**Hand-over note: transfer trolley, after the site visit**

The customer moves loaded pallets between conveyor lines by fork truck and wants the trucks out of the hall. They need a powered turntable roller transfer trolley on rails: it stops at a line, draws a pallet aboard, travels, turns and discharges. We expect to build 20 a year.

**Loads**
- 1,500 kg, on pallets up to 1,200 mm long and 600 mm wide.
- Life: 800,000 transfers.
- The deck's end may sink 3 mm at most with half the load aboard.
- The trolley must neither tip, even with the whole load at the deck's end, nor roll away during a transfer.

**Lines**
- Lines stand on both sides of the track, their ends 1,500 mm apart across it. One more stands at one end of the track, on its middle line.
- Their roller tops are 642 mm above the rails.
- Pallets must be able to leave either way round.
- Turning is done away from the lines, in a free circle 1.9 m across.

**Pace**
- Travel at least 9 m/min, pallet transfer at least 8.5 m/min, a quarter turn in 8 s at most.

**Track, provided by the plant**
- Rails: 35 mm square bars, 930 mm between centres.
- At each station a keeper angle stands inside each rail. Its lip's underside is 4 mm above the rail's top, and its edge 389 mm from the track's middle.
- End stops stand between the rails, 200 mm wide, with their tops 125 to 130 mm above them.

**Site**
- Indoors, dry and dusty; the track is fenced.
- 415 V three-phase and 24 V DC come from a panel beside the track, through an energy chain beside the left rail.
- The trolley needs a flashing light and a stop button. People will lean on them: allow 300 N.
- The hoist for installation lifts 750 kg.

# The design

**What the pallet does to the trolley**

The full load weighs 1,500 × 9.81 = 14.7 kN. Carrying it is easy; taking it aboard is not. A pallet that is half on puts 7.4 kN on the end roller, and a badly run transfer could put all 14.7 kN there. The first case sizes the deck and its rollers, the second the slewing bearing, the frame and the hold on the track.

A 1,200 mm pallet should always rest on several rollers. Seven rollers at 209.55 mm put five under a centred pallet. The deck becomes 1,412 mm long, which leaves 44 mm to the lines on each side. Its corners sweep a radius of 853 mm.

**A narrow chassis under a wide deck**

The wheels fix the chassis: treads on 930 mm centres, with the frame between them, 794 mm wide. The deck overhangs it at the sides, and at the rear when it is turned, so the bearing between them must take a tilting moment.

Support rollers on a circular track are one way. The track could hardly exceed 360 mm radius on this frame, and the end roller stands at 629 mm. Half the load then lifts the far side with 7.4 × 0.269 = 2.0 kN m, about twice what the deck's weight holds, so hold-down rollers would be needed too. A four-point ball slewing ring takes both directions in one bought unit. With the whole load on the end roller (9.3 kN m), the worst of the inner ring's twelve M12 screws, on a 232 mm circle, sees 4 × 9.3 / (12 × 0.232) = 13.4 kN.

The frame is S235 tube, 140 × 70 × 4. With the whole load on a side end roller, one side member takes 14.7 × 0.991 / 0.724 = 20 kN through the two cross members, and bends at about 70 MPa.

**Keeping the deck's end level**

A plain thick plate could carry the overhang. At 25 mm its second moment is 1.2 million mm⁴ over the deck's width, and it weighs about 200 kg. Two arms of 90 × 50 × 4 tube give 2.1 million. So an 8 mm S355 plate lies on a drum and four arms, welded to a pad on the ring. The arms are as deep as the drum and are welded to the pad's rim as well, so their lower flanges push on the pad and not on the drum's thin wall. The pad is faced after welding, because the ring needs a flat seat.

**Tipping and rolling away**

At the end line the deck's last roller hangs 268 mm beyond the rear axle. The whole load there tips with 14.7 × 0.268 = 3.9 kN m, against about 2.5 from the trolley's weight. A longer wheelbase would cure it but lengthen the chassis. The keepers are there already, so four S355 hooks run under their lips with 3 mm of play. Two of them share (3.9 − 2.5) / 0.806 = 1.7 kN.

At rated torque the rollers pull with 74 / 0.0445 = 1.66 kN. If the brake held only the front axle, a half-loaded rear end would leave about 0.5 kN on those wheels, and they would slide. A second 10B chain therefore ties the axles together. All four wheels hold 0.15 × (7.4 + 4.8) = 1.8 kN.

**Axles and wheels**

The loaded rear axle carries about 13.4 kN. Each wheel's 6.7 kN acts 103 mm outside its bearing, which gives 77 MPa in the 45 mm journal, reversed at each turn. The 3 mm fillet raises that about 1.75 times, to 135 MPa, and C45 bears over 200; a chamfered ring bridges the fillet and gives the bearing a square face. The rear pillow blocks hang on T-slot bolts and move 26 mm back, pushed by jack screws, to take up the tie chain's wear.

**Three drives**

- **Travel.** Speeding up in a second and 2% rolling resistance ask about 750 N at the treads, or 52 N m. A 0.55 kW motor through 40:1 and a 15:23 chain gives 205 N m and 10.0 m/min.
- **Slew.** Load and deck have about 290 kg m². Reaching 0.29 rad/s in a second takes 85 N m; I allow 130 with friction. A 0.37 kW motor, a 100:1 worm and a 17:86 gear pair are good for 560. A worm stops dead, so a limiter at 140 N m guards the teeth.
- **Rollers.** Speeding up in a second with 8% resistance asks about 65 N m. A 0.37 kW motor on a 40:1 worm gives 2.52 × 40 × 0.73 = 74.

The worm gearbox's hollow shaft sits directly on the middle roller's 25 mm shaft, and a plate with a rubber bush is its torque arm. Six 08B chains run from roller to roller. Fifty links on 17 teeth close at exactly the roller pitch, so these chains start without slack and have no tensioners. If one side took all the torque, its chain would pull 2.1 kN.

The idle rollers turn on dead axles. With half the load on one roller, midway between its collars, the nearer 6005 bearing takes 4.0 kN of the 6.55 it bears at rest.

**Cables through the turning centre**

The deck turns through 336° between buffers, which covers −90, 0, 90 and 180°. A cable loop could follow, but it would flex at every turn. An enclosed slip ring, 120 mm across, fits the ring's 200 mm bore, so no cable bends as the deck turns. The energy chain ends on a bracket at the left member, where four connectors let the trolley be unplugged.

**Light and stop button**

Both stand on a post at the end away from the end line. The deck's corners pass about 40 mm from its tube. Leaning on the light with 300 N, 666 mm up, bends the 50 × 50 × 4 tube at 21 MPa.

**Making twenty a year**

No piece needs its own tooling. Frames are sawn tube and laser-cut plate, welded and painted. Faces that need accuracy are machined. Covers are 2 mm DC01, laser cut and bent. Shafts, wheels and roller heads are turned. Gearmotors, ring, slip ring, housed bearings, chains and sensors are bought.

**Assembly and service**

The welded chassis takes the travel gearmotor, then the axles from below, then both chains. The ring is screwed to the turntable and lowered with it onto the stool. The slip ring and the slew drive go in from underneath. Channels, rollers, roller drive and covers follow. The slip ring comes out downwards on its bridge, and the ring is greased through a nipple on the stool. Eye bolts, two in the plate and one in a motor bearer, take the hoist.

**Check against the brief**

The changes required below before release are not in the model yet: it still has 6005 bearings in the end rollers, and lacks the floor bolt. The interlocks and the torque limit below belong to the control, which isn't in it either; they have to be programmed before release.

- **1,500 kg:** met with the load aboard, or half of it on the end roller. Missed if all of it ever stood on one end roller: the nearer bearing would take about 8 kN against 6.55, and 14.7 × 459 / 774 = 8.7 with a 600 mm pallet against the idle side's collar. At a side line one rear wheel could then take 13.4 kN, or 154 MPa in its journal, standing still. Before release the end rollers need bearings that bear over 9 kN at rest, with heads and axles worked out to suit.
- **Pallet size:** met, 682 mm between the collars. That face lies 31 mm off the slew axis, so a 600 mm pallet has only 10 mm on one side at the end line, or about 4 when the flanges' play lets the trolley stand askew.
- **800,000 transfers:** to be tested, above all the welds at the arms' roots.
- **3 mm sink:** to be tested; the estimate for the deck is 0.7 mm.
- **Tipping:** met at the stations, only because the keepers are there. Elsewhere it would tip, so the control allows travel and slewing only while both photocells, 20 mm inside the deck's ends, are clear, and the rollers only at a station. Between the last two rollers, 182 mm inside, they would miss a pallet that just reaches the end roller. At the ends they prove that the deck is empty or the pallet wholly on it, whatever its length: the middle of a 400 mm one is at most 125 mm beyond the rear axle, and tips with 14.7 × 0.125 = 1.8 kN m against 2.5. After each transfer the control also checks that the photocell at that end has switched on and off, because a dead one looks clear. The beams run 16 mm above the rollers, so they need pallets whose bottom boards run lengthwise without gaps; the customer has yet to confirm that.
- **Rolling away:** missed by the wheels' grip alone, which is still to be tested. On dry rails the wheels hold 1.8 kN against 1.66 at the roller drive's rated torque, but its peak of 110 N m would pull 2.5 kN, so at the end line the inverter limits it to the rated torque. Oily rails would use up the margin. With a third of the load aboard, the wheels hold only 0.15 × (4.9 + 4.8) = 1.5 kN. Before release the end line, the only one where the rollers pull along the rails, needs a powered bolt on the floor that locks the chassis before they start; the plant must fit it, and it must bear a sudden stop, when their 4 N m brake holds back 4 × 40 / 0.0445 = 3.6 kN and the worm's friction adds to that. The tie chain then no longer has to hold the trolley, so whether the rear wheels must still be driven is to be worked out.
- **Roller height:** met, 642.45 mm.
- **Gap between the lines:** met, 1,412 mm.
- **Either way round:** met, at the sides and at the end line.
- **Turning circle:** met, 1.71 m.
- **Pace:** met, 10.0 m/min travel, at least 9.5 m/min transfer and under 7 s for a quarter turn with one-second ramps. The roller drive has the least torque in hand, 14%.
- **Rails and end stops:** met. The flanges have 4.5 mm of play, and the buffers lie 90 to 130 mm above the rails.
- **Supply:** met; the motors take 415 V, and the brakes, sensors and light 24 V.
- **Dust:** to be tested. Bearings, slewing ring and slip ring are sealed; the chains are only covered.
- **Light and stop button:** met.
- **300 N:** met by the post, at 21 MPa of the 235 its steel bears; the plastic housings of the light and the stop button are to be tested.
- **Hoist:** met. The pieces add up to 562 kg. The wheels' grip is reckoned with 490, on the safe side, and the first trolley will be weighed.
- **Bearing slope:** to be tested. With half the load on one roller, its axle slopes an estimated 7 to 9 minutes of arc at the bearings.

design.py (build123d, millimetres) builds the pieces and their assembly, and ends with product, the parts list, where each made piece names the folder of its shop programs. Its other words: bodies: what moves as one, the first standing still; joins: how the copies of a body hold; joints: a tree, each at 0 in the pose drawn; stops: copies that meet at the end of a range; loops: pins that close a linkage; couples: gears, screws, belts and cables; rolls: how it runs on the floor; cables: drawn only; order: each copy with the way it comes from, and how far; show: about six seconds of the product at work; along: threaded on before the wire is fixed; in_place: wound, tied or threaded where it sits; carries: the load of its use; yearly: how many are made in a year; spec: the ratings, loads, sizes and flows of such a product; drives: what moves each axis; tools: tool points with their payload; unit: two parts of one bought reducer or screw. Part 1 of 5:

FILE: design.py
"""Turntable roller transfer trolley: a rail chassis, a slewing plate and a deck of seven driven rollers, for 1,500 kg.

The origin is the slew axis, +y points to the beacon end, and the wheels' flanges reach down to z = 0.
"""

import math
from collections import namedtuple
from functools import cache

from build123d import *


Key = namedtuple("Key", "width height length shaft_depth hub_depth")  # DIN 6885 A
Chain = namedtuple("Chain", "pitch roller inner_width link_width pin pin_length plate_height plate_t tooth_width")  # ISO 606
Insert = namedtuple("Insert", "bore rim length short sphere width grub grub_length grub_from_end")  # UC insert bearing
Motor = namedtuple("Motor", "body length box_top flange stator air_gap_d stack bearing brake")  # IEC frame, with brake
Case = namedtuple("Case", "length width depth lid terminals")
Drilling = namedtuple("Drilling", "place d depth tapped blind reamed", defaults=[False])

PAYLOAD = 1500  # kg

# Fits and standard fasteners
SLIP = 0.03  # play of a slip fit, off the shaft
LEAD_IN = 1
KEYWAY_R = 0.5
PITCH = {4: 0.7, 5: 0.8, 6: 1, 8: 1.25, 10: 1.5, 12: 1.75, 14: 2}
CLEAR = {4: 4.5, 5: 5.5, 6: 6.6, 8: 9, 10: 11, 12: 13.5}
CAP_HEAD = {4: (7, 3), 5: (8.5, 4), 6: (10, 5), 8: (13, 6), 10: (16, 8), 12: (18, 10)}  # ISO 4762: head, key
BUTTON_HEAD = {5: (9.5, 2.75, 3), 6: (10.5, 3.3, 4), 8: (14, 4.4, 5)}  # ISO 7380: head, height, key
BUTTON_FLANGE = (11.8, 1)  # ISO 7380-2, M5: diameter, thickness
FLANGE_HEAD = {8: (13, 8, 18), 10: (15, 10, 22), 12: (18, 12, 26), 14: (18, 13, 30)}  # DIN 6921: flats, height, flange
FLANGE_NUT = {**FLANGE_HEAD, 14: (21, 14, 30)}  # DIN 6923
HEXAGON_HEAD = {12: (18, 7.5)}  # ISO 4017: flats, height
HEXAGON_NUT = {4: (7, 3.2)}  # ISO 4032: flats, height
WASHER = {5: (5.3, 10, 1), 12: (13, 24, 2.5)}  # ISO 7089: bore, outside, thickness
WELD_NUT = (14, 6.5, 10.5, 1.4)  # DIN 929, M8: flats, height, pilot, its height
COUNTERSINK = 2.24  # ISO 10642 head, in thread diameters
END_THREAD = 3  # depth of the thread in a shaft's end, in diameters

# Wheels and axles
WHEEL_TREAD_D = 140
WHEEL_FLANGE_D = 166
WHEEL_W = 57
WHEEL_FLANGE_W = 11
WHEEL_ROOT_W = 13
WHEEL_BACK_X = 430
WHEEL_DISH_D = 112
WHEEL_DISH_DEPTH = 10
WHEEL_HUB = WHEEL_W - WHEEL_DISH_DEPTH
WHEEL_BORE = 40
WHEEL_KEY = Key(12, 8, 40, 5, 3.3)
WHEEL_WASHER_D, WHEEL_WASHER_T = 56, 8
AXLE_D = 55
AXLE_Z = WHEEL_FLANGE_D / 2
AXLE_END = WHEEL_BACK_X + WHEEL_HUB - 1
DRIVE_AXLE_Y = 790
AXLE_COLLAR_D, AXLE_COLLAR_L = 61, 32
SHOULDER_R, WHEEL_SEAT_R = 3, 0.8
SHOULDER_RING_D, SHOULDER_RING_L, SHOULDER_RING_PLAY = 56, 6, 0.1  # it bridges the fillet, and gives the bearing a square face
UC209 = Insert(45, 56.8, 49.2, 19, 85, 22, 8, 6, 8)
PILLOW_H, PILLOW_L, PILLOW_W, PILLOW_FOOT, PILLOW_BOLTS = 54, 190, 54, 20, 146  # UCP209
PILLOW_HUB_R, PILLOW_BODY_W, PILLOW_SLOT = 52, 36, (21, 17)
PAD_W, PAD_T = 55, 16

# The plant's rails are 35 mm square bars on 930 centres, which leaves each flange 4.5 of play.
# At each station a keeper angle stands inside each rail, with its lip 4 above the rail's top
# and its edge 389 from the track's middle; four hooks run under the lips, so that a load at the deck's end cannot tip the trolley
RAIL_TOP = (WHEEL_FLANGE_D - WHEEL_TREAD_D) / 2
KEEPER_Z = RAIL_TOP + 4
HOOK_YS, HOOK_W, HOOK_T, HOOK_TOP, HOOK_LIFT = (445, -250), 30, 10, 230, 3
HOOK_TOE = (22, 12)  # reach, depth

# Chassis
FRAME_W = 794
FRAME_FRONT = 927
FRAME_REAR = -478
TUBE_W, TUBE_R = 70, 7.5
TUBE_H, TUBE_WALL = 140, 4
FRAME_BOTTOM = AXLE_Z + PILLOW_H + PAD_T
FRAME_TOP = FRAME_BOTTOM + TUBE_H
FRAME_Z = FRAME_BOTTOM + TUBE_H / 2
SIDE_X = (FRAME_W - TUBE_W) / 2
INNER_X = FRAME_W / 2 - TUBE_W
CROSS_Y = 185
CROSS_FACE = CROSS_Y + TUBE_W / 2
BEARER_XS, BEARER_W = (117, 183), 20
BEARER_H, BEARER_BOTTOM = 50, FRAME_BOTTOM + 8
BEARER_TOP = BEARER_BOTTOM + BEARER_H
BEARER_L = FRAME_FRONT - TUBE_W - CROSS_FACE
LUG_X, LUG_SIZE, LUG_T = 55, 60, 10
BUFFER_D, BUFFER_H, BUFFER_PLATE, BUFFER_STUD = 40, 30, 2, 23
REAR_BUFFER_PROUD = 22
# The front buffers end flush under the frame: the plant's end stops stand between the rails, 200 wide, and reach no higher than 130 above them.
BEARER_EYE_Y = 820  # an M10 eye bolt under the cover takes the third leg of the lifting sling

# Travel drive
MOTOR_80 = Motor(156, 300, 124, 120, 128, 76, 90, (20, 47, 14), 103)
HELICAL_RATIO = 40
HELICAL_L, HELICAL_D, HELICAL_H, HELICAL_PINION_D = 170, 130, 80, 24
HELICAL_FEET, HELICAL_FOOT_T, HELICAL_FEET_Z = (130, 160), 18, 80  # holes along and across the shaft
HELICAL_BEARING, HELICAL_BEARING_ZS = (30, 62, 16), (100, 150)
TRAVEL_FLANGE_X = 70
MOTOR_BASE_L, MOTOR_BASE_W, MOTOR_BASE_T = 176, 226, 10
MOTOR_TAKE_UP = (7, 16)  # the gearmotor slides forward, to close its chain, and back: about 2% of wear
TRAVEL_Z = BEARER_TOP + MOTOR_BASE_T + HELICAL_H
CHAIN_10B = Chain(15.875, 10.16, 9.65, 13.28, 5.08, 19.6, 14.73, 1.6, 9.1)
TRAVEL_TEETH, TRAVEL_LINKS, TRAVEL_CHAIN_X = (15, 23), 50, 265
MOTOR_SPROCKET_HUB, AXLE_SPROCKET_HUB = (57, 30), (85, 45)  # diameter, length over all
OUTPUT_D = 25
OUTPUT_KEY = Key(8, 7, 40, 4, 3.3)
AXLE_KEY = Key(16, 10, 45, 6, 4.3)
AXLE_KEY_X = TRAVEL_CHAIN_X + (AXLE_SPROCKET_HUB[1] - CHAIN_10B.tooth_width) / 2
PAN_W, PAN_DEPTH, PAN_YS, PAN_ENDS = 122, 141, (-117, 73), (-280, 100)  # it shuts the chain in from below; along y from the drive axle
PAN_SLOT, PAN_TAB, PAN_SCREW_PITCH, PAN_SCREW_EDGE = 62, (30, 40), 70, 12

# A second chain ties the axles together, so that the brake holds whichever of them carries the load
TIE_TEETH, TIE_LINKS, TIE_CHAIN_X, TIE_SPROCKET_HUB = 21, 166, BEARER_XS[1], (80, 45)
WHEELBASE = (TIE_LINKS - TIE_TEETH) / 2 * CHAIN_10B.pitch  # with a new chain
IDLER_AXLE_Y = DRIVE_AXLE_Y - WHEELBASE
TIE_KEY_X = TIE_CHAIN_X - (TIE_SPROCKET_HUB[1] - CHAIN_10B.tooth_width) / 2
TIE_CASE_X, TIE_CASE_L, TIE_CASE_W, TIE_CASE_END, TIE_CASE_BORE = 166, 1356, 68, 95, 66
TIE_DRAIN, TIE_DRAIN_Y = (34, 8), 480
STANDOFF_X, STANDOFF_PITCH, STANDOFF_L, STANDOFF_FLATS, STANDOFF_STUD, STANDOFF_THREAD = 150, 662, 135, 10, 8, 12
WEAR_STRIP_L, WEAR_STRIP_W, WEAR_STRIP_T = 1000, 20, 5
WEAR_SCREW_PITCH, WEAR_SCREW_SLOT = 200, 7  # two sunk screws hold it near its middle, one of them in a slot, so that it is free to grow
GUIDE_L, GUIDE_W, GUIDE_H, GUIDE_GAP, GUIDE_SCREW_PITCH = 800, 25, 15, 1.5, 280  # it carries the upper run when that is the slack one

# The chain's take-up: the idler's pillow blocks hang on bolts in T-slots, and a jack screw pushes each of them back
TAKE_UP = (3, 26)  # forward, to close the chain, and back: 2.3% of wear. From 16 on, two links can come out.
TAKE_UP_Y = IDLER_AXLE_Y + (TAKE_UP[0] - TAKE_UP[1]) / 2
TAKE_UP_PAD_L, T_SLOT_W, T_GROOVE_W, T_GROOVE_DEPTH, T_WINDOW_L, T_WINDOW_R = 208, 16.5, 27, 10, 40, 6.5
T_SLOT_L = PILLOW_BOLTS + sum(TAKE_UP) + T_SLOT_W
SLOT_BOLT_HEAD, SLOT_BOLT_NECK, SLOT_BOLT_L, SLOT_BOLT_THREAD = (25, 9), (15.7, 10), 63, 45  # DIN 787, M14 x 16
JACK_LUG_W, JACK_LUG_T, JACK_LUG_H, JACK_GAP, JACK_SCREW_L = 40, 12, 44, 15, 70
SLOT_DISC_D, SLOT_DISC_T, SLOT_DISC_GRIP, SLOT_DISC_GAP = 130, 3, 0.6, 1  # two rubber discs on the axle shut its slots in the chain case

# Drive cover
SHEET_T, SHEET_R, RELIEF = 2, 2, 3
COVER_X, COVER_Y, COVER_L = 43, 683, 575
COVER_TOP_W, COVER_BASE_W, COVER_W = 266, 352, 402
COVER_H = 94  # the turntable passes 120 above it
COVER_SLOT, COVER_SLOT_PITCH, COVER_SLOT_ROWS = (15, 7), 265, 377
VENT_W, VENT_PITCH = 6, 16
RAIL_L, RAIL_T, RAIL_H, RAIL_Y = 565, 10, 25, 504  # the near flange lies on this rail, beside its open slots

# Beacon
BEACON_FOOT, BEACON_FOOT_HOLES = 132, 88
BEACON_FOOT_T = 8
POST_X, POST_Y = (BEACON_FOOT - FRAME_W) / 2, FRAME_FRONT - BEACON_FOOT / 2
POST_W, POST_H = 50, 575
POST_PAD, POST_PAD_T = 112, 10
POST_BOTTOM = FRAME_TOP + POST_PAD_T + BEACON_FOOT_T
POST_TOP = POST_BOTTOM + POST_H
POST_CABLE_HOLE, POST_CABLE_SHIFT = 21, 13
HEAD_W, HEAD_L, HEAD_Y = 88, 132, 894
HEAD_T = 5
BEACON_Y, BEACON_BASE_D, BEACON_LENS_D = 917, 80, 75
BEACON_BASE_H, BEACON_LENS_H, BEACON_SCREWS, BEACON_LEAD_Z = 24, 62, 54, 850
STOP_BOX, STOP_BOX_SCREWS, STOP_Z = (40, 100, 32), 80, 770
STOP_HEAD_D, STOP_RISE = 40, 36

# Slewing ring, its seat and its drive
SEAT_T, SEAT_XS, SEAT_W, SEAT_FACING, SEAT_FACING_D = 15, (-345, 160), 430, 1, 270
SEAT_WINDOW = (104, 140)
SEAT_ACCESS_D, SEAT_ACCESS_ANGLE = 24, 235  # the slew brings each of the ring's screws over this hole
SEAT_TOP = FRAME_TOP + SEAT_T
STOOL_D, STOOL_BORE, STOOL_H, STOOL_SPIGOT, SPIGOT_PLAY = 262, 188, 44, 5, 0.4
RING_Z = SEAT_TOP - SEAT_FACING + STOOL_H
RING_BORE, RING_TRACK_D, RING_BALL, RING_BALLS = 200, 280, 20, 30
RING_H, RING_STEP, RING_GAP, RING_SEAL_H = 50, 7, 2, 4
RING_INNER_PCD, RING_THREAD = 232, 26
GREASE_R, GREASE_D, NIPPLE_THREAD = 119, 5, 5.5  # the ring is greased through the stool; DIN 71412 A, M6
GREASE_SEAL, GREASE_SEAL_DEPTH = (6, 2), 1.6  # O-ring: bore, cord
DOWEL_D, DOWEL_L, DOWEL_PLAY = 8, 20, 0.2  # it lets the ring sit down only with its grease port over the stool's
MODULE, RING_TEETH, PINION_TEETH, BACKLASH, PRESSURE_ANGLE = 5, 86, 17, 0.2, 20
PINION_X = -MODULE * (RING_TEETH + PINION_TEETH) / 2
PINION_Z, PINION_W, PINION_RECESS_D, PINION_RECESS = RING_Z + 4, 42, 42, 7
PINION_KEY = Key(8, 7, 28, 4, 3.3)
PINION_SHOULDER_D, ROOT_R = 32, 2.4
SHAFT_WASHER_D, SHAFT_WASHER_T = 38, 6
SLEW_PLATE, SLEW_PLATE_T, SLEW_PLATE_BOLTS, SLEW_PLATE_SLOT = (128, 280), 15, (80, 244), 17
PINION_GUARD_XS, PINION_GUARD_W, PINION_GUARD_H, PINION_GUARD_T, PINION_GUARD_NOTCH = (-58, 44), 152, 95, 5, (26, 20)
PINION_LID_FLAP, PINION_LID_FLAP_W, PINION_LID_SCREWS, PINION_LID_GAP = 26, 120, 80, 6
DOG_R, DOG_D, DOG_H = 357, 40, 63
STOP_POST_SIZE, STOP_POST_ANGLE = (40, 50, 85), 150  # its buffers take the loaded deck at full speed, 12 J, with 8 kN
ENCODER_D, ENCODER_ZS, ENCODER_ARM_T, ENCODER_POST_D = 58, (28, 80), 2, 14  # under the gearbox, on the pinion's side of the limiter
ENCODER_BORE, ENCODER_SHAFT_END, ENCODER_COLLAR, ENCODER_SLEEVE = 12, 45, (24, 8), (18, 50)
ENCODER_LEAD_Z, ENCODER_OUTLET = 57, (12, 43)

# A slip ring in the ring's bore takes the deck's cables across the slew. It stands on a bridge under the seat, and a pin under the plate turns it by a fork
SLIP_RING_D, SLIP_RING_H, SLIP_RING_PCD, SLIP_RING_THREAD = 120, 130, 100, 10
SLIP_RING_SPINDLE, SLIP_RING_HUB = (50, 115), (64, 18)  # diameter, length
OUTLET_D, OUTLET_L, OUTLET_X, OUTLET_Y = 18, 20, 15, -40
FORK_W, FORK_T, FORK_REACH, FORK_PLAY = 30, 6, 72, 0.4
DRIVER_D, DRIVER_L, DRIVER_R, DRIVER_SUNK = 12, 85, 60, 3  # a hole in the plate locates it, and a plug weld fills the rest of that
BRIDGE_D, BRIDGE_L, BRIDGE_W, BRIDGE_SCREW_PITCH, BRIDGE_WINDOW_W = 130, 284, 30, 260, 22  # its arms pass between the stool's bolts

# Worm gearmotors of slew and rollers: gearbox size 63, motor IEC 71
MOTOR_71 = Motor(138, 273, 112, 105, 110, 66, 80, (15, 35, 11), 87)
SLEW_RATIO, ROLLER_RATIO = 100, 40
LIMITER_TORQUE, LIMITER_NUT = 140, (62, 14)  # N m; it slips when the slew's worm stops dead under a turning load
WORM_CENTRES, WORM_D, WORM_FLANGE = 63, 26, 95
WORM_BOX_L, WORM_BOX_YS, WORM_BOX_W = 132, (-72, 102), 106
WORM_FACE_D, WORM_PILOT_D, WORM_PILOT_H, WORM_PCD, WORM_THREAD = 110, 80, 3, 95, 14
WORM_BEARING, WORM_BEARING_ZS = (45, 75, 16), (8, 82)
GEARBOX_KEY = Key(8, 7, 50, 4, 3.3)
SPACER_D, SPACER_L, SPACER_BORE, SPACER_SPIGOT_D, SPACER_SPIGOT = 114, 35, 48, 58, 4
MOTOR_TAIL, MOTOR_SHIELD, BRAKE_DISC_T = 78, 28, 6
GLAND_DROP = 30

# The motors' terminal box
TERMINAL_L, TERMINAL_LID_L, TERMINAL_LID_T, TERMINAL_Z = 121, 126, 12, -127
TERMINAL_W = 100

# Housed bearings of the drive roller and the pinion: UCFL205
UC205 = Insert(25, 33.7, 34.1, 14.3, 52, 17, 6, 5, 5)
OVAL_BOLTS = 99
OVAL_L, OVAL_W, OVAL_FLANGE, OVAL_HUB, OVAL_CENTRE, OVAL_HOLE = 130, 68, 14, 27, 16, 16
GRUB_ANGLES = (25, 145)

# Turntable plate
PLATE_D = 1228
PLATE_T = 8
RING_PCD, RING_SCREWS = 332, 12
LIFTING_R = 322  # for two eye bolts, and plugged in use
INDEX_R, INDEX_D, INDEX_ANGLE = 512, 9, 15
PLATE_CABLE_HOLE = 70

# The frame that is welded under the plate: a faced pad on the ring, a drum, and four arms out to the channels
RING_PAD_D, RING_PAD_BORE, RING_PAD_T, RING_PAD_PILOT = 384, 262, 17, 3
RING_PAD_FLATS, RING_PAD_CLAMP_PCD = 236, 254  # four flats in its bore have holes, by which it is clamped while it is faced
DRUM_D, DRUM_WALL, DRUM_H = 368, 8, 90
ARM_W, ARM_H, ARM_WALL, ARM_R, ARM_REACH, ARM_ANGLE = 50, DRUM_H, 4, 6, 560, 55  # an arm's root sits on the pad's rim, and is welded to it too
EYE_BOSS_D, EYE_BOSS_H = 30, 12
PLATE_Z = RING_Z + RING_H + RING_PAD_T + DRUM_H
DECK_Z = PLATE_Z + PLATE_T

# Deck
DECK_L, DECK_W = 1412, 956
CHANNEL_W = 66
CHANNEL_H, CHANNEL_T = 180, 5
WEB_Y = DECK_W / 2 - CHANNEL_W
CHANNEL_TOP = DECK_Z + CHANNEL_H
TOP_HOLE_Y = WEB_Y + CHANNEL_W / 2
TOP_HOLE_D, TOP_HOLE_PITCH = 11, 265
TOP_HOLE_XS = [(k - 2.5) * TOP_HOLE_PITCH for k in range(6)]
DRIVE_FOOT_XS, ACCESS_D, WEB_BORE = (-360, -95, 95, 360), 14, 42
STRIP_L, STRIP_T = 530, 10
STRIP_BELOW, STRIP_ABOVE, STRIP_PLAY, STRIP_SEAT_R = 45, 12, 0.4, 9
GUARD_W, GUARD_SLOT = 139, (17, 9)
GUARD_DROP, GUARD_NOTCH = 174, 58
TRAY_L, TRAY_W, TRAY_H, TRAY_SCREW_XS = 1406, 68, 52, (-315, -105, 105, 315)  # it shuts the guard from below
HOOD_X, HOOD_L, HOOD_W, HOOD_FLANGE = -170, 494, 174, 56
HOOD_SLOT, HOOD_SLOT_Y, HOOD_SLOT_XS = (24, 9), -452, (-221, -44, 44, 221)
HOOD_RISE, HOOD_DROP = 53, 160  # above and below the guard's top
GEARBOX_PLATE_L, GEARBOX_PLATE_T = 308, 8
GEARBOX_PLATE_H = 130  # the gearbox rides on the live shaft, and this plate is its torque arm
FLANGE_GAP, HOOD_GAP = 1, 4
PILLAR_D, PILLAR_AT = 35, (-130, -25)
BUSH_INNER, BUSH_OUTER, BUSH_GRIP = (10, 15, 24), (22, 25, 20), 0.05  # bore, outside, length
PILLAR_L = CHANNEL_W - CHANNEL_T + FLANGE_GAP + (GEARBOX_PLATE_T - BUSH_INNER[2]) / 2

# Rollers
CHAIN_08B = Chain(12.7, 8.51, 7.75, 11.3, 4.45, 17, 11.81, 1.55, 7.2)
ROLLER_TEETH, ROLLER_LINKS = 17, 50
ROLLERS, LIVE = 7, 3  # the middle roller is the live one
ROLLER_PITCH = (ROLLER_LINKS - ROLLER_TEETH) / 2 * CHAIN_08B.pitch
ROLLER_XS = [(k - LIVE) * ROLLER_PITCH for k in range(ROLLERS)]
IDLE = [k for k in range(ROLLERS) if k != LIVE]
ROLLER_D, ROLLER_L, ROLLER_END = 88.9, 732, 396
ROLLER_WALL, ROLLER_RISE = 2.9, 95
ROLLER_Z = DECK_Z + ROLLER_RISE
COLLAR_D, COLLAR_W, COLLAR_TIP_W, COLLAR_YS = 109, 12, 9, (378, -316)
HEAD_D, HEAD_DEPTH, HEAD_BORE, WELD_PLAY, WELD_GROOVE = 84, 18, 42, 0.2, 2
BEARING_6005 = (25, 47, 12)  # it bears 6.55 kN at rest, and takes 4 with half the load on its roller
BEARING_SEAT, BEARING_GRIP = 15, 0.02  # N7, for a ring that turns under its load
HEAD_VENT_R, HEAD_VENT_D = 31, 4
END_PLAY = 0.3  # at each shoulder and circlip, for the length of a welded roller
SPROCKET_HUB_D = 52
SPROCKET_ROWS, SPROCKET_BOSS_D = (6, 28), 54  # the boss between the rows holds the bearing
SPROCKET_NECK = 2 * ROLLER_END - ROLLER_L
SPROCKET_HEAD_L = SPROCKET_NECK + HEAD_DEPTH
AXLE_STUB_D = 17
ROLLER_AXLE_D = 32  # with half the load on the roller it slopes 7 to 9 minutes at the bearings, 3 to 5 more than the tube
AXLE_FLATS, AXLE_FLAT_L, AXLE_ROOT_R = 14, 12, 1
AXLE_PLAY, AXLE_HEAD_HOLE = 1, 14  # an axle is bolted to the drive channel, and its other screw's head floats in the idle one
ROLLER_AXLE_END, ROLLER_Y = WEB_Y - AXLE_PLAY / 2, -AXLE_PLAY / 2
CIRCLIP_T, CIRCLIP_GROOVE_D, CIRCLIP_GROOVE_W, CIRCLIP_LAND = 1.2, 23.9, 1.3, 1.7  # DIN 471, 25 x 1.2
BEARING_Y = ROLLER_END - BEARING_SEAT
ROLLER_SHOULDER, CIRCLIP_Y = BEARING_Y - END_PLAY, BEARING_Y + BEARING_6005[2] + END_PLAY
JOURNAL_END = CIRCLIP_Y + CIRCLIP_GROOVE_W + CIRCLIP_LAND
LIVE_HUB_D, LIVE_HUB_L = 32, 21
LIVE_BORE, LIVE_SHAFT_SLIP, LIVE_SHAFT_CHAMFER = UC205.bore, 0.05, 0.5  # one plain shaft runs through the live roller, its bearings and the gearbox
HOLLOW_SHAFT_Y = DECK_W / 2 + FLANGE_GAP + GEARBOX_PLATE_T + SPACER_L - WORM_PILOT_H
HOLLOW_SHAFT_END = HOLLOW_SHAFT_Y + WORM_BOX_W + 2 * WORM_PILOT_H
LIVE_SHAFT_ENDS = (-456, HOLLOW_SHAFT_END + END_PLAY)
LIVE_KEY_DEPTH = 42  # from the sprocket head's outer face
SLEEVE_D, SLEEVE_WALL = 32, 3  # it and the end washer keep the gearbox in its place on the shaft
SLEEVE_L = HOLLOW_SHAFT_Y - (WEB_Y + CHANNEL_T + OVAL_CENTRE - UC205.short + UC205.length)

# Electrics
CHASSIS_CASE, CHASSIS_CASE_X, CHASSIS_CASE_Z = Case(360, 122, 72, 18, 54), -100, 226
DECK_CASE, DECK_CASE_X, DECK_CASE_Z = Case(160, 100, 45, 13, 8), 315, ROLLER_Z - 31
CASE_WALL, CASE_FLOOR, CASE_BOSS, CASE_FOOT, CASE_WELL_D = 4, 5, 3, 8, 9.5
CASE_POST, CASE_LID_INSET, CASE_FIXING_INSET = (16, 25), 7, 17  # each corner post holds a lid screw and a fixing, outside the seal
GASKET_T, GASKET_SQUEEZED = 2, 1.6
TERMINAL_PITCH, TERMINAL_ROW_W, TERMINAL_ROW_H, DIN_RAIL_W = 5.2, 60, 45, 35
GLAND = {12: (15, 22, 6), 20: (25, 27, 11)}  # flats, height, bore
GLAND_THREAD = 8
TOW_YS, TOW_TOP, TOW_BOTTOM = (10, 290), 195, 88
SHELF_W, SHELF_Z, SHELF_REACH = 112, 75, 203  # for the moving end of the plant's energy chain, beside the left rail
SHELF_CHAIN_X, SHELF_HOLES, SHELF_HOLES_Y, SHELF_TIES, SHELF_TIES_Y = 158, (50, 24), 32, (12, 5, 16), 92  # tie slots: length, width, pitch
INLET_YS, INLET_Z = {"deck": 138, "slew": 180, "travel": 222, "signal": 264}, 108
INLET_D, INLET_L, INLET_FLANGE, INLET_THREAD, INLET_TAIL, INLET_NUT = 23, 27, (27, 5), (20, 14), (18, 34), (24, 4)  # M23 circular connectors
MAIN_GLAND_XS, MAIN_GLAND_Y = {"signal": -208, "deck": -176}, INLET_YS["signal"]
END_GLANDS = [(y, z) for y in (240, 264) for z in (226, 250)]
MEMBER_LEADS = [END_GLANDS[0], *END_GLANDS[2:]]
DECK_GLAND_Y, DECK_SIGNAL_Z, DECK_LEAD_Z = -441, ROLLER_Z - 44, ROLLER_Z - 20  # below the axle bolts and their spanner
ENCODER_GLAND_X, EARTH_GLAND_X, EARTH_XS, DECK_EARTH_Z = -238, 34, (100, 510), DECK_Z + 30
EARTH_RING, EARTH_BARREL = (5.3, 9.5, 0.8), (4.9, 7.3, 17.8)  # bore, outside, thickness; diameter, start, end
SENSOR_D, SENSOR_L, SENSOR_NUT, SENSOR_NUT_T, SENSOR_HOLE = 18, 50, 24, 4, 18.5
PLUG_D, PLUG_L, PLUG_ELBOW, PLUG_ARM = 15, 44, 22, 34
BRACKET_T, BRACKET_W, BRACKET_LIP = 5, 56, 20
INDEX_GAP, INDEX_WALL, INDEX_FOOT_Z, INDEX_SCREW_ZS = 148, 23, 242, (254, 274)
INDEX_ARM_Z = PLATE_Z - INDEX_GAP - INDEX_WALL
TRACK_Y, TRACK_REACH, TRACK_PITCH, TRACK_FACE_Z, TRACK_FOOT_Z, TRACK_SCREW_Z = 405, 63, 50, 25, 48, 190
LOAD_EYE_X, LOAD_EYE_Y, LOAD_EYE_Z, LOAD_EYE_WINDOW = DECK_L / 2 - 20, -375, DECK_Z + 155, 24  # both are clear only with the deck empty or the pallet wholly on it
POWER_D, LEAD_D, EARTH_D, POWER_BEND, LEAD_BEND = 10, 5, 4, 40, 22
LEAD_GROMMET, POST_GROMMET = (14, 8, TUBE_WALL), (16, 12, TUBE_WALL)  # hole, bore, panel
WEB_GROMMET, TRAY_GROMMET, PLATE_GROMMET = (20, 13, CHANNEL_T), (16, 12, SHEET_T), (PLATE_CABLE_HOLE, 58, PLATE_T)
CLIP_RISE, CLIP_REACH, CLIP_TAB = 7.5, 12.5, 1.6
LEAD_CLIP_RISE, LEAD_CLIP_REACH, LEAD_CLIP_X = 5, 16, 90
STAY_X, STAY_W, STAY_TOP, STAY_REACH, STAY_CABLE_Z, STAY_CABLE_YS = -130, 30, 200, 120, 85, {"power": -70, "signal": OUTLET_Y}
DECK_CABLE_X, DECK_CLIP_Y, DUCT_CABLE_Z, CHANNEL_CABLE_Z = 13.5, -200, DECK_Z + 23, DECK_Z + 40
DUCT_W, DUCT_H, DUCT_L, DUCT_FLANGE, DUCT_SCREW_X = 48, 31, 61, 24, 38  # it covers the cables where they cross the chain tray, 21 below the chains
TRAVEL_CLIP_X, TRAVEL_CABLE_Y, CHANNEL_CABLE_Y = -120, 205, -455

EAST, WEST, NORTH, SOUTH, UP, DOWN = (1, 0, 0), (-1, 0, 0), (0, 1, 0), (0, -1, 0), (0, 0, 1), (0, 0, -1)
ON_TOP = (Align.CENTER, Align.CENTER, Align.MIN)
BELOW = (Align.CENTER, Align.CENTER, Align.MAX)


# Geometry that several pieces share

def at(origin, z_dir=UP, x_dir=None):
    """A place whose z axis points along z_dir."""
    return Location(Plane(origin, x_dir=x_dir or (NORTH if abs(z_dir[0]) == 1 else EAST), z_dir=z_dir))


def grid(length, width):
    return [(i * length / 2, j * width / 2) for i in (-1, 1) for j in (-1, 1)]


def circle_of(d, count, start=0):
    return [(d / 2 * math.cos(a), d / 2 * math.sin(a)) for a in (math.radians(start + 360 * k / count) for k in range(count))]


def drillings(piece, places, d, depth, tapped=False, blind=False):
    """Holes at places of the product, in the coordinates of the piece that stands at `piece`."""
    return [Drilling(piece.inverse() * place, d, depth, tapped, blind) for place in places]


def drill(holes):
    """Cuts the holes; a blind one runs on at its core size and ends in the drill's point."""
    for hole in holes:
        with Locations(hole.place):
            Cylinder(hole.d / 2, hole.depth, align=BELOW, mode=Mode.SUBTRACT)
            if hole.blind:
                pitch = PITCH[hole.d] if hole.tapped else 0
                core, depth = (hole.d - pitch) / 2, hole.depth + 3 * pitch
                Cylinder(core, depth, align=BELOW, mode=Mode.SUBTRACT)
                with Locations((0, 0, -depth)):
                    Cone(0, core, core * math.tan(math.radians(20)), align=BELOW, mode=Mode.SUBTRACT)


def end_threads(d, bottom, top):
    return [Drilling(place, d, END_THREAD * d, True, True) for place in (at((0, 0, bottom), DOWN), at((0, 0, top)))]


def half_section(*points):
    with BuildSketch(Plane.XZ) as section:
        Polygon(*points, align=None)
    return section.sketch


def stepped(start, *steps):
    """The half section of a shaft from its steps: (diameter, end)."""
    starts = [start, *(end for _, end in steps)]
    return half_section((0, start), *((d / 2, z) for (d, end), begin in zip(steps, starts) for z in (begin, end)), (0, starts[-1]))


def rims(part, *circles):
    """The round edges at (diameter, z)."""
    return [e for e in part.edges().filter_by(GeomType.CIRCLE) if any(abs(2 * e.radius - d) < 0.005 and abs(e.arc_center.Z - z) < 0.005 for d, z in circles)]


def keyseat(key, shaft_d, z):
    with BuildSketch(Plane.YZ.offset(shaft_d / 2 - key.shaft_depth)) as slot:
        with Locations((0, z)):
            SlotOverall(key.length, key.width, rotation=90)
    return slot.sketch


def keyway(key, bore, length):
    with BuildSketch() as slot:
        RectangleRounded(bore / 2 + key.hub_depth, key.width, KEYWAY_R, align=(Align.MIN, Align.CENTER))
    extrude(slot.sketch, amount=1.5 * length, both=True, mode=Mode.SUBTRACT)


def hexagon(flats, z=0):
    with BuildSketch(Plane.XY.offset(z)) as outline:
        RegularPolygon(flats / 2, 6, major_radius=False)
    return outline.sketch


def tube_section(width, height, wall=TUBE_WALL, r=TUBE_R):
    with BuildSketch() as section:
        RectangleRounded(width, height, r)
        RectangleRounded(width - 2 * wall, height - 2 * wall, r - wall, mode=Mode.SUBTRACT)
    return section.sketch


def bent(line, t, radius):
    """The section of bent sheet, from the corners of its middle line."""
    points = [Vector(p) for p in line]
    ways = [(b - a).normalized() for a, b in zip(points, points[1:])]
    sides = [Vector(-way.Y, way.X) * t / 2 for way in ways]
    mitres = [sides[0], *((a + b) / (1 + u.dot(v)) for a, b, u, v in zip(sides, sides[1:], ways, ways[1:])), sides[-1]]
    with BuildSketch() as section:
        Polygon(*(p + m for p, m in zip(points, mitres)), *reversed([p - m for p, m in zip(points, mitres)]), align=None)
        for p, m, u, v in zip(points[1:], mitres[1:], ways, ways[1:]):
            inward = m if u.cross(v).Z > 0 else -m
            fillet(section.vertices().sort_by_distance(p + inward)[0], radius)
            fillet(section.vertices().sort_by_distance(p - inward)[0], radius + t)
    return section.sketch


def end_walls(length, top, y0, y1, bottom, spread=0):
    """Folds a wall down at each end of a cover's top; it widens by spread on each side."""
    bend = SHEET_R + SHEET_T
    for side in (-1, 1):
        wall, start = side * (length - SHEET_T) / 2, side * (length / 2 - bend)
        with BuildSketch(Plane.XY.offset(top)) as relief:  # a relief slot at each end of the fold
            with Locations((start + side * bend, (y0 + y1) / 2)):
                Rectangle(2 * bend, y1 - y0)
            with Locations((start + side * bend, y0 - RELIEF / 2), (start + side * bend, y1 + RELIEF / 2)):
                SlotOverall(2 * (bend + RELIEF), RELIEF)
        extrude(relief.sketch, amount=-SHEET_T, mode=Mode.SUBTRACT)
        with BuildSketch(Plane.XZ.offset(-y1)) as fold:
            add(bent([(start - side * bend, top - SHEET_T / 2), (wall, top - SHEET_T / 2), (wall, top - 2 * bend)], SHEET_T, SHEET_R))
        extrude(fold.sketch, amount=y1 - y0)
        with BuildSketch(Plane.YZ.offset(wall - SHEET_T / 2)) as face:
            Polygon((y0, top - 2 * bend), (y0 - spread, bottom), (y1 + spread, bottom), (y1, top - 2 * bend), align=None)
        extrude(face.sketch, amount=SHEET_T)


def pitch_radius(chain, teeth):
    return chain.pitch / 2 / math.sin(math.pi / teeth)


def tip_radius(chain, teeth):
    return round(pitch_radius(chain, teeth) + 0.2 * chain.pitch, 1)


def chain_centres(chain, teeth, links):
    """The distance between the sprockets at which the loop closes."""
    step, centres = pitch_radius(chain, teeth[0]) - pitch_radius(chain, teeth[1]), links * chain.pitch / 2
    for _ in range(20):
        lean = math.asin(step / centres)
        centres = (links - sum(teeth) / 2 - (teeth[0] - teeth[1]) * lean / math.pi) * chain.pitch / 2 / math.cos(lean)
    return centres


def chain_pins(chain, teeth, links, start=0):
    """The pins of a loop, clockwise from `start` pitches past the top of the first sprocket; the second lies along +x."""
    (r1, r2), centres = (pitch_radius(chain, n) for n in teeth), chain_centres(chain, teeth, links)
    lean = math.asin((r1 - r2) / centres)
    run, wrap, pins = centres * math.cos(lean) / chain.pitch, teeth[1] * (0.5 - lean / math.pi), []
    for s in (start + k for k in range(links)):
        if s < run:
            pins.append(Vector(s * chain.pitch, r1).rotate(Axis.Z, -math.degrees(lean)))
        elif s < run + wrap:
            pins.append(Vector(centres, 0) + Vector(0, r2).rotate(Axis.Z, -math.degrees(lean) - (s - run) * 360 / teeth[1]))
        elif s < 2 * run + wrap:
            pins.append(Vector((2 * run + wrap - s) * chain.pitch, -r1).rotate(Axis.Z, math.degrees(lean)))
        else:
            pins.append(Vector(0, -r1).rotate(Axis.Z, math.degrees(lean) - (s - 2 * run - wrap) * 360 / teeth[0]))
    return pins


def sprocket_rim(chain, teeth, z):
    """The half section of a row of teeth, which taper to their tips."""
    tip, half = tip_radius(chain, teeth), chain.tooth_width / 2
    root, taper = tip - chain.pitch / 2, round(0.13 * chain.pitch, 1)
    return half_section((0, z - half), (root, z - half), (tip, z - half + taper), (tip, z + half - taper), (root, z + half), (0, z + half))


def tooth_gap(chain, teeth):
    """One flank of the ISO 606 gap on +x: floor, end of the roller's seat, middle of the flank, and its end beyond the tips."""
    seat, flank, span = 0.505 * chain.roller, 0.12 * chain.roller * (teeth + 2), 70 - 45 / teeth
    roller, way = Vector(pitch_radius(chain, teeth), 0), Vector(-1, 0).rotate(Axis.Z, -span)
    centre, sweep = roller + way * (seat + flank), math.degrees(0.5 * chain.pitch / flank)
    return [roller - Vector(seat, 0), *(centre - way.rotate(Axis.Z, sweep * k) * flank for k in (0, 0.5, 1))]


def tooth_gaps(chain, teeth):
    floor, end, middle, tip = tooth_gap(chain, teeth)
    with BuildSketch() as gap:
        with BuildLine():
            ThreePointArc(floor, Vector(pitch_radius(chain, teeth), 0) + ((floor + end) / 2 - Vector(pitch_radius(chain, teeth), 0)).normalized() * 0.505 * chain.roller, end)
            ThreePointArc(end, middle, tip)
            Line(tip, (tip.X, 0))
            mirror(about=Plane.XZ)
        make_face()
    with BuildSketch() as gaps:
        with PolarLocations(0, teeth):
            add(gap.sketch)
    return gaps.sketch


def gear_outline(teeth):
    """Involute spur teeth, one of them on +x."""
    pitch, angle = MODULE * teeth / 2, math.radians(PRESSURE_ANGLE)
    base, root, tip = pitch * math.cos(angle), pitch - 1.25 * MODULE, pitch + MODULE
    start = max(base, root)

    def flank(r, side):
        pressure = math.acos(min(base / r, 1))
        half = math.pi / 2 / teeth - BACKLASH / 2 / pitch + math.tan(angle) - angle - math.tan(pressure) + pressure
        return Vector(r, 0).rotate(Axis.Z, side * math.degrees(half))

    radii = [start + (tip - start) * (k / 5) ** 1.5 for k in range(6)]
    with BuildLine() as tooth:
        for side in (-1, 1):
            Spline(*(flank(r, side) for r in radii))
            if start > root:
                Line(flank(root, side), flank(start, side))
        ThreePointArc(flank(tip, -1), (tip, 0), flank(tip, 1))
        ThreePointArc(flank(root, 1), Vector(root, 0).rotate(Axis.Z, 180 / teeth), flank(root, -1).rotate(Axis.Z, 360 / teeth))
    with BuildSketch() as outline:
        with BuildLine():
            with PolarLocations(0, teeth):
                add(tooth.line)
        make_face()
        if start > root:
            fillet([v for v in outline.vertices() if abs(math.hypot(v.X, v.Y) - root) < 0.01], ROOT_R)
    return outline.sketch


# Places: chassis

FRAME_L, FRAME_Y = FRAME_FRONT - FRAME_REAR, (FRAME_FRONT + FRAME_REAR) / 2
LEFT_MEMBER = at((-SIDE_X, FRAME_Y, FRAME_Z), UP, SOUTH)
RIGHT_MEMBER = at((SIDE_X, FRAME_Y, FRAME_Z), UP, NORTH)
FRONT_MEMBER = at((0, FRAME_FRONT - TUBE_W / 2, FRAME_Z), UP, WEST)
REAR_MEMBER = at((0, FRAME_REAR + TUBE_W / 2, FRAME_Z))
FRONT_CROSS, REAR_CROSS = (at((0, y, FRAME_Z)) for y in (CROSS_Y, -CROSS_Y))
BEARERS = [at((x, CROSS_FACE + BEARER_L / 2, BEARER_BOTTOM + BEARER_H / 2), UP, NORTH) for x in BEARER_XS]
COVER_SCREWS = [at((COVER_X + k * COVER_SLOT_PITCH, COVER_Y + COVER_SLOT_ROWS / 2, FRAME_TOP)) for k in (-1, 0, 1)]
BUFFERS = [at((x, y - way[1] * BUFFER_H, FRAME_BOTTOM - LUG_SIZE / 2), way) for y, way in ((FRAME_FRONT, NORTH), (FRAME_REAR - REAR_BUFFER_PROUD, SOUTH)) for x in (-LUG_X, LUG_X)]
BUFFER_NUTS = [p * at((0, 0, -LUG_T), DOWN) for p in BUFFERS]
HOOKS = [at((side * FRAME_W / 2, y, 0), (0, -side, 0), (side, 0, 0)) for y in HOOK_YS for side in (-1, 1)]

# Places: travel drive and axles. Each sprocket has a gap on its keyway, and stands so that this gap holds a roller of the chain.
TRAVEL_CENTRES = chain_centres(CHAIN_10B, TRAVEL_TEETH, TRAVEL_LINKS)
TRAVEL_Y = DRIVE_AXLE_Y - math.sqrt(TRAVEL_CENTRES ** 2 - (TRAVEL_Z - AXLE_Z) ** 2)
TRAVEL_CHAIN = at((TRAVEL_CHAIN_X, TRAVEL_Y, TRAVEL_Z), EAST, (0, DRIVE_AXLE_Y - TRAVEL_Y, AXLE_Z - TRAVEL_Z))
TRAVEL_PINS = [(TRAVEL_CHAIN * Pos(pin)).position for pin in chain_pins(CHAIN_10B, TRAVEL_TEETH, TRAVEL_LINKS)]
OUTPUT_TURN = tuple(max(TRAVEL_PINS, key=lambda p: p.Z) - TRAVEL_CHAIN.position)
AXLE_TURN = tuple(min(TRAVEL_PINS, key=lambda p: p.Z) - Vector(TRAVEL_CHAIN_X, DRIVE_AXLE_Y, AXLE_Z))
TRAVEL_MOTOR = at((TRAVEL_FLANGE_X, TRAVEL_Y, TRAVEL_Z), EAST, UP)
TRAVEL_OUTPUT = at(TRAVEL_MOTOR.position, EAST, OUTPUT_TURN)
MOTOR_SPROCKET = at(TRAVEL_CHAIN.position, EAST, OUTPUT_TURN)
MOTOR_BASE = at((TRAVEL_FLANGE_X + HELICAL_FEET_Z, TRAVEL_Y, BEARER_TOP))
TIE_Y = DRIVE_AXLE_Y + TIE_CASE_END - TIE_CASE_L / 2
TIE_CHAIN = at((TIE_CHAIN_X, DRIVE_AXLE_Y, AXLE_Z), WEST, SOUTH)
TIE_START = TIE_TEETH * (0.5 + math.atan2(AXLE_TURN[1], -AXLE_TURN[2]) / math.tau) % 1
TIE_PINS = [(TIE_CHAIN * Pos(pin)).position for pin in chain_pins(CHAIN_10B, (TIE_TEETH, TIE_TEETH), TIE_LINKS, TIE_START)]
AXLE_TURNS = {DRIVE_AXLE_Y: AXLE_TURN, IDLER_AXLE_Y: tuple(min(TIE_PINS, key=lambda p: p.Y) - Vector(TIE_CHAIN_X, IDLER_AXLE_Y, AXLE_Z))}
DRIVE_AXLE, IDLER_AXLE = (at((0, y, AXLE_Z), EAST, turn) for y, turn in AXLE_TURNS.items())
TIE_SPROCKETS = [at((TIE_CHAIN_X, y, AXLE_Z), WEST, turn) for y, turn in AXLE_TURNS.items()]
TIE_CASE_H = STANDOFF_L / 2 + SHEET_T
CHAIN_CASE, CHAIN_TROUGH = (at((TIE_CASE_X, TIE_Y, FRAME_BOTTOM - TIE_CASE_H), way, along) for way, along in ((UP, NORTH), (DOWN, SOUTH)))
GUIDE_Z = round(AXLE_Z + pitch_radius(CHAIN_10B, TIE_TEETH) - CHAIN_10B.plate_height / 2 - GUIDE_GAP - GUIDE_H / 2)
CHAIN_GUIDE = at((TIE_CASE_X + TIE_CASE_W / 2 - SHEET_T, TIE_Y, GUIDE_Z), EAST)
GUIDE_SCREWS = [CHAIN_GUIDE * Pos(k * GUIDE_SCREW_PITCH, 0, SHEET_T) for k in (-1, 0, 1)]
WEAR_STRIP = at((TIE_CHAIN_X, TIE_Y, FRAME_BOTTOM - SHEET_T - STANDOFF_L + WEAR_STRIP_T / 2), EAST)
WEAR_SCREWS = [WEAR_STRIP * at((side * WEAR_SCREW_PITCH / 2, WEAR_STRIP_T / 2, 0), NORTH) for side in (-1, 1)]
WEAR_NUTS = [p * at((0, 0, -WEAR_STRIP_T - SHEET_T), DOWN) for p in WEAR_SCREWS]
SLOT_DISCS = [at((TIE_CASE_X + way[0] * (TIE_CASE_W / 2 + SLOT_DISC_GAP), IDLER_AXLE_Y, AXLE_Z), way) for way in (WEST, EAST)]
STANDOFFS = [at((STANDOFF_X, TIE_Y + k * STANDOFF_PITCH, FRAME_BOTTOM), DOWN) for k in (1, 0, -1)]
PAN = at((TRAVEL_CHAIN_X, DRIVE_AXLE_Y, FRAME_BOTTOM))
PAN_HOLES = [*((side * PAN_SCREW_PITCH / 2, PAN_ENDS[1] - PAN_SCREW_EDGE) for side in (-1, 1)), (PAN_W / 2 + PAN_TAB[0] - PAN_SCREW_EDGE, PAN_ENDS[0] + PAN_TAB[1] / 2)]
PAN_SCREWS = [PAN * at((x, y, 0), DOWN) for x, y in PAN_HOLES]
AXLE_SPROCKET = DRIVE_AXLE * Pos(0, 0, TRAVEL_CHAIN_X)
CORNERS = [(side, y) for y in (DRIVE_AXLE_Y, IDLER_AXLE_Y) for side in (-1, 1)]
AXLE_ENDS = [at((0, y, AXLE_Z), (side, 0, 0), AXLE_TURNS[y]) for side, y in CORNERS]
PILLOWS = [at((side * SIDE_X, y, AXLE_Z + PILLOW_H), DOWN, NORTH) for side, y in CORNERS]
PILLOW_SEATS = [p * Pos(side * PILLOW_BOLTS / 2, 0, PILLOW_FOOT) for p in PILLOWS for side in (-1, 1)]
TAKE_UP_PADS = [at((side * SIDE_X, TAKE_UP_Y, FRAME_BOTTOM - PAD_T), UP, NORTH) for side in (-1, 1)]
SLOT_BOLTS = [at((p.position.X, p.position.Y, FRAME_BOTTOM - T_GROOVE_DEPTH)) for p in PILLOW_SEATS[4:]]
JACKS = [p * at((PILLOW_L / 2, 0, PILLOW_FOOT / 2), EAST) for p in PILLOWS[2:]]  # where the screws' tips bear
JACK_LUGS = [at((side * SIDE_X, IDLER_AXLE_Y + (PILLOW_L + JACK_LUG_T) / 2 + JACK_GAP, FRAME_BOTTOM)) for side in (-1, 1)]
JACK_NUTS = [p * Pos(0, 0, JACK_GAP + JACK_LUG_T) for p in JACKS]
AXLE_INSERTS = [p * Pos(0, 0, SIDE_X) for p in AXLE_ENDS]
AXLE_SHOULDER = SIDE_X - UC209.short - SHOULDER_RING_L
AXLE_COLLARS = [p * Pos(0, 0, UC209.length - UC209.short) for p in AXLE_INSERTS]
COLLAR_SCREW = at((AXLE_COLLAR_D / 2, 0, AXLE_COLLAR_L / 2), EAST)

# Places: slew
STOOL = at((0, 0, SEAT_TOP - SEAT_FACING))
RING = at((0, 0, RING_Z))
PLATE = at((0, 0, PLATE_Z))
RING_PAD = RING * Pos(0, 0, RING_H)
ARM_ANGLES = (-ARM_ANGLE, ARM_ANGLE, 180 - ARM_ANGLE, 180 + ARM_ANGLE)
ARMS = [PLATE * Rot(0, 0, a) * Pos(0, 0, -ARM_H / 2) for a in ARM_ANGLES]
EYE_BOSSES = [PLATE * Pos(x, y, -EYE_BOSS_H) for x, y in circle_of(2 * LIFTING_R, 2)]
RING_HOLES = circle_of(RING_PCD, RING_SCREWS, 180 / RING_SCREWS)
STOOL_HOLES = circle_of(RING_INNER_PCD, RING_SCREWS, 180 / RING_SCREWS)
SLIP_RING = at((0, 0, FRAME_TOP))
SLIP_RING_HOLES = circle_of(SLIP_RING_PCD, 3, 90)

SLIP_RING_TOP = SLIP_RING_H + SLIP_RING_HUB[1]
FIXED_OUTLETS = {name: at((x, OUTLET_Y, 0), DOWN) for name, x in (("power", OUTLET_X), ("signal", -OUTLET_X))}
TURNING_OUTLETS = {name: at((x, 0, SLIP_RING_TOP)) for name, x in (("power", -DECK_CABLE_X), ("signal", DECK_CABLE_X))}
BRIDGE_HOLES = circle_of(BRIDGE_SCREW_PITCH, 2, 90)
SLEW_PLATE_Z = FRAME_TOP - SLEW_PLATE_T
SLEW_GEARBOX = at((PINION_X, 0, SLEW_PLATE_Z - SPACER_L), DOWN, WEST)
SLEW_BEARING = at((PINION_X, 0, FRAME_TOP), UP, NORTH)
PINION = at((PINION_X, 0, PINION_Z), UP, WEST)
PINION_SHAFT_TOP = PINION_W - PINION_RECESS - 1
PINION_SHAFT_SHOULDER = FRAME_TOP + OVAL_CENTRE - UC205.short + UC205.length - PINION_Z
PINION_SHAFT_KEY_Z = SLEW_PLATE_Z - SPACER_L - WORM_BOX_W / 2 - PINION_Z
PINION_SHAFT_BOTTOM = PINION_SHAFT_KEY_Z - WORM_BOX_W / 2 - WORM_PILOT_H + 1
ENCODER = SLEW_GEARBOX * Pos(0, 0, WORM_BOX_W)
PINION_SHAFT_TIP = ENCODER.position.Z - ENCODER_SHAFT_END - PINION_Z
ENCODER_GRUB = at((ENCODER_COLLAR[0] / 2, 0, ENCODER_ZS[0] - 1 - ENCODER_COLLAR[1] / 2), EAST)
PINION_GUARD = at((PINION_X, 0, SEAT_TOP))
PINION_GUARD_BACK = PINION_GUARD_XS[0] - PINION_GUARD_T / 2
PINION_LID = PINION_GUARD * Pos(0, 0, PINION_GUARD_H)
LID_SCREWS = [PINION_LID * at((PINION_GUARD_BACK, side * PINION_LID_SCREWS / 2, 10 - PINION_LID_FLAP), WEST) for side in (-1, 1)]
WORM_HOLES = circle_of(WORM_PCD, 4, 45)
WORM_THREADS = [at((x, y, z), way) for z, way in ((0, DOWN), (WORM_BOX_W, UP)) for x, y in WORM_HOLES]
WORM_MOTOR = at((-WORM_FLANGE, WORM_CENTRES, WORM_BOX_W / 2), EAST, NORTH)
SLEW_MOTOR = SLEW_GEARBOX * WORM_MOTOR
NIPPLE = at((STOOL_D / 2, 0, STOOL_H / 2), EAST)
DOWEL = (0, RING_INNER_PCD / 2)
DOG_ANGLE = math.degrees(math.asin((STOP_POST_SIZE[1] / 2 + BUFFER_H + DOG_D / 2) / DOG_R))
STOP_POST = Rot(0, 0, STOP_POST_ANGLE) * Pos(DOG_R * math.cos(math.radians(DOG_ANGLE)), 0, SEAT_TOP)
STOP_BUFFERS = [STOP_POST * at((0, way[1] * STOP_POST_SIZE[1] / 2, STOP_POST_SIZE[2] - BUFFER_D / 2), way) for way in (NORTH, SOUTH)]
SLEW_RANGE = [STOP_POST_ANGLE - ARM_ANGLES[0] - 360 + DOG_ANGLE, STOP_POST_ANGLE - ARM_ANGLES[0] - DOG_ANGLE]

# Places: deck. Neighbouring rollers stand half a turn apart, since their chain spans an odd number of half pitches.
IDLE_CHANNEL, DRIVE_CHANNEL = at((0, WEB_Y, DECK_Z)), at((0, -WEB_Y, DECK_Z))
FOOT_SCREWS = [at((x, y, DECK_Z)) for xs, y in ((DRIVE_FOOT_XS, -TOP_HOLE_Y), (TOP_HOLE_XS[1:-1], TOP_HOLE_Y)) for x in xs]
STRIPS = [at((x, -way[1] * WEB_Y, ROLLER_Z), way, (-way[1], 0, 0)) for way in (NORTH, SOUTH) for x in (ROLLER_XS[1], ROLLER_XS[-2])]
ROLLER_TURNS = [DOWN if k % 2 else UP for k in range(ROLLERS)]
DRIVE_ENDS, IDLE_ENDS = ([at((x, ROLLER_Y, ROLLER_Z), way, turn) for x, turn in zip(ROLLER_XS, ROLLER_TURNS)] for way in (SOUTH, NORTH))
DEAD_ENDS = [ends[k] for k in IDLE for ends in (DRIVE_ENDS, IDLE_ENDS)]
INWARD = at((0, 0, ROLLER_END), DOWN)
ROLLER_CHAINS = [at((ROLLER_XS[k], ROLLER_Y + SPROCKET_ROWS[k % 2] - ROLLER_END, ROLLER_Z), NORTH if k % 2 else SOUTH) for k in range(ROLLERS - 1)]
OVALS = [*(at((0, way[1] * (WEB_Y + CHANNEL_T), ROLLER_Z), way, (-way[1], 0, 0)) for way in (SOUTH, NORTH)), SLEW_BEARING]
OVAL_INSERTS = [p * Pos(0, 0, OVAL_CENTRE) for p in OVALS]
OVAL_SEATS = [p * Pos(side * OVAL_BOLTS / 2, 0, OVAL_FLANGE) for p in OVALS for side in (-1, 1)]
GEARBOX_PLATE = at((0, -DECK_W / 2 - FLANGE_GAP, ROLLER_Z), SOUTH)
ROLLER_GEARBOX = GEARBOX_PLATE * Pos(0, 0, GEARBOX_PLATE_T + SPACER_L)
ROLLER_MOTOR = ROLLER_GEARBOX * WORM_MOTOR
LIVE_SHAFT = at((0, 0, ROLLER_Z), SOUTH, ROLLER_TURNS[LIVE])
LIVE_SCREW = at((SPROCKET_HUB_D / 2, 0, LIVE_KEY_DEPTH), EAST)
SHAFT_WASHERS = [PINION * Pos(0, 0, PINION_SHAFT_TOP + 1), LIVE_SHAFT * Pos(0, 0, LIVE_SHAFT_ENDS[1])]
PILLAR = at((PILLAR_AT[0], -WEB_Y - CHANNEL_T, ROLLER_Z + PILLAR_AT[1]), SOUTH)
BUSH = PILLAR * Pos(0, 0, PILLAR_L)
GUARD_SCREWS = [at((x, -TOP_HOLE_Y, CHANNEL_TOP)) for x in TOP_HOLE_XS if abs(x - HOOD_X) > HOOD_L / 2]
HOOD_SCREWS = [at((HOOD_X + x, HOOD_SLOT_Y, CHANNEL_TOP)) for x in HOOD_SLOT_XS]
WELD_NUTS = [p * at((0, 0, -CHANNEL_T), DOWN) for p in (*GUARD_SCREWS, *HOOD_SCREWS)]
TRAY = at((0, 1 - WEB_Y, DECK_Z))
TRAY_SCREWS = [TRAY * Pos(x, TRAY_W / 2, 0) for x in TRAY_SCREW_XS]
DUCT = TRAY * Pos(0, SHEET_T + DUCT_L / 2, SHEET_T)
DUCT_SCREWS = [DUCT * Pos(side * DUCT_SCREW_X, 0, -SHEET_T) for side in (-1, 1)]

# Places: beacon and electrics
POST = at((POST_X, POST_Y, POST_BOTTOM))
POST_FACE = POST_Y + POST_W / 2
POST_HOLE_GRID = grid(BEACON_FOOT_HOLES, BEACON_FOOT_HOLES)
POST_SCREWS = [POST * Pos(x, y, 0) for x, y in POST_HOLE_GRID if x < 0 or y > 0]  # the hole beside the frame stays open
POST_CABLE = (POST_X - POST_CABLE_SHIFT, POST_Y - POST_CABLE_SHIFT)
BEACON = at((POST_X, BEACON_Y, POST_TOP + HEAD_T))
STOP_BUTTON = at((POST_X, POST_FACE, STOP_Z), NORTH)
STOP_SCREWS = [STOP_BUTTON * Pos(0, side * STOP_BOX_SCREWS / 2, 0) for side in (-1, 1)]
CHASSIS_BOX = at((CHASSIS_CASE_X, CROSS_FACE, CHASSIS_CASE_Z), NORTH)
DECK_BOX = at((DECK_CASE_X, -WEB_Y - CHANNEL_T, DECK_CASE_Z), SOUTH)
BOXES = [(CHASSIS_BOX, CHASSIS_CASE), (DECK_BOX, DECK_CASE)]
BOX_BOTTOM = CHASSIS_CASE_Z - CHASSIS_CASE.width / 2
MAIN_GLANDS = {name: at((x, MAIN_GLAND_Y, BOX_BOTTOM), DOWN) for name, x in MAIN_GLAND_XS.items()}
LEFT_GLANDS, RIGHT_GLANDS = ([at((CHASSIS_CASE_X + way[0] * CHASSIS_CASE.length / 2, y, z), way) for y, z in leads] for way, leads in ((WEST, MEMBER_LEADS), (EAST, END_GLANDS)))
SIGNAL_GLAND, DECK_EARTH_GLAND, *EYE_GLANDS = (at((DECK_CASE_X + way[0] * DECK_CASE.length / 2, DECK_GLAND_Y, z), way) for z in (DECK_SIGNAL_Z, DECK_LEAD_Z) for way in (WEST, EAST))
CHASSIS_EARTH_GLAND, ENCODER_GLAND = (at((x, MAIN_GLAND_Y, BOX_BOTTOM), DOWN) for x in (EARTH_GLAND_X, ENCODER_GLAND_X))
CHASSIS_LEAD_GLANDS, DECK_LEAD_GLANDS = [*LEFT_GLANDS, *RIGHT_GLANDS, CHASSIS_EARTH_GLAND, ENCODER_GLAND], [*EYE_GLANDS, DECK_EARTH_GLAND]
EARTHS = [at((EARTH_XS[0], CROSS_Y, FRAME_BOTTOM), DOWN, WEST), at((EARTH_XS[1], -WEB_Y - CHANNEL_T, DECK_EARTH_Z), SOUTH, WEST)]  # on bare metal
SIDE_BRACKET = TOW_BRACKET = at((-FRAME_W / 2, 0, 0), UP, NORTH)
INLETS = {name: TOW_BRACKET * at((y, BRACKET_T, INLET_Z), NORTH) for name, y in INLET_YS.items()}
INLET_NUTS = [p * at((0, 0, -BRACKET_T), DOWN) for p in INLETS.values()]
TRACK_BRACKET = at((BEARER_XS[0] - BEARER_W / 2, TRACK_Y, 0), UP, NORTH)
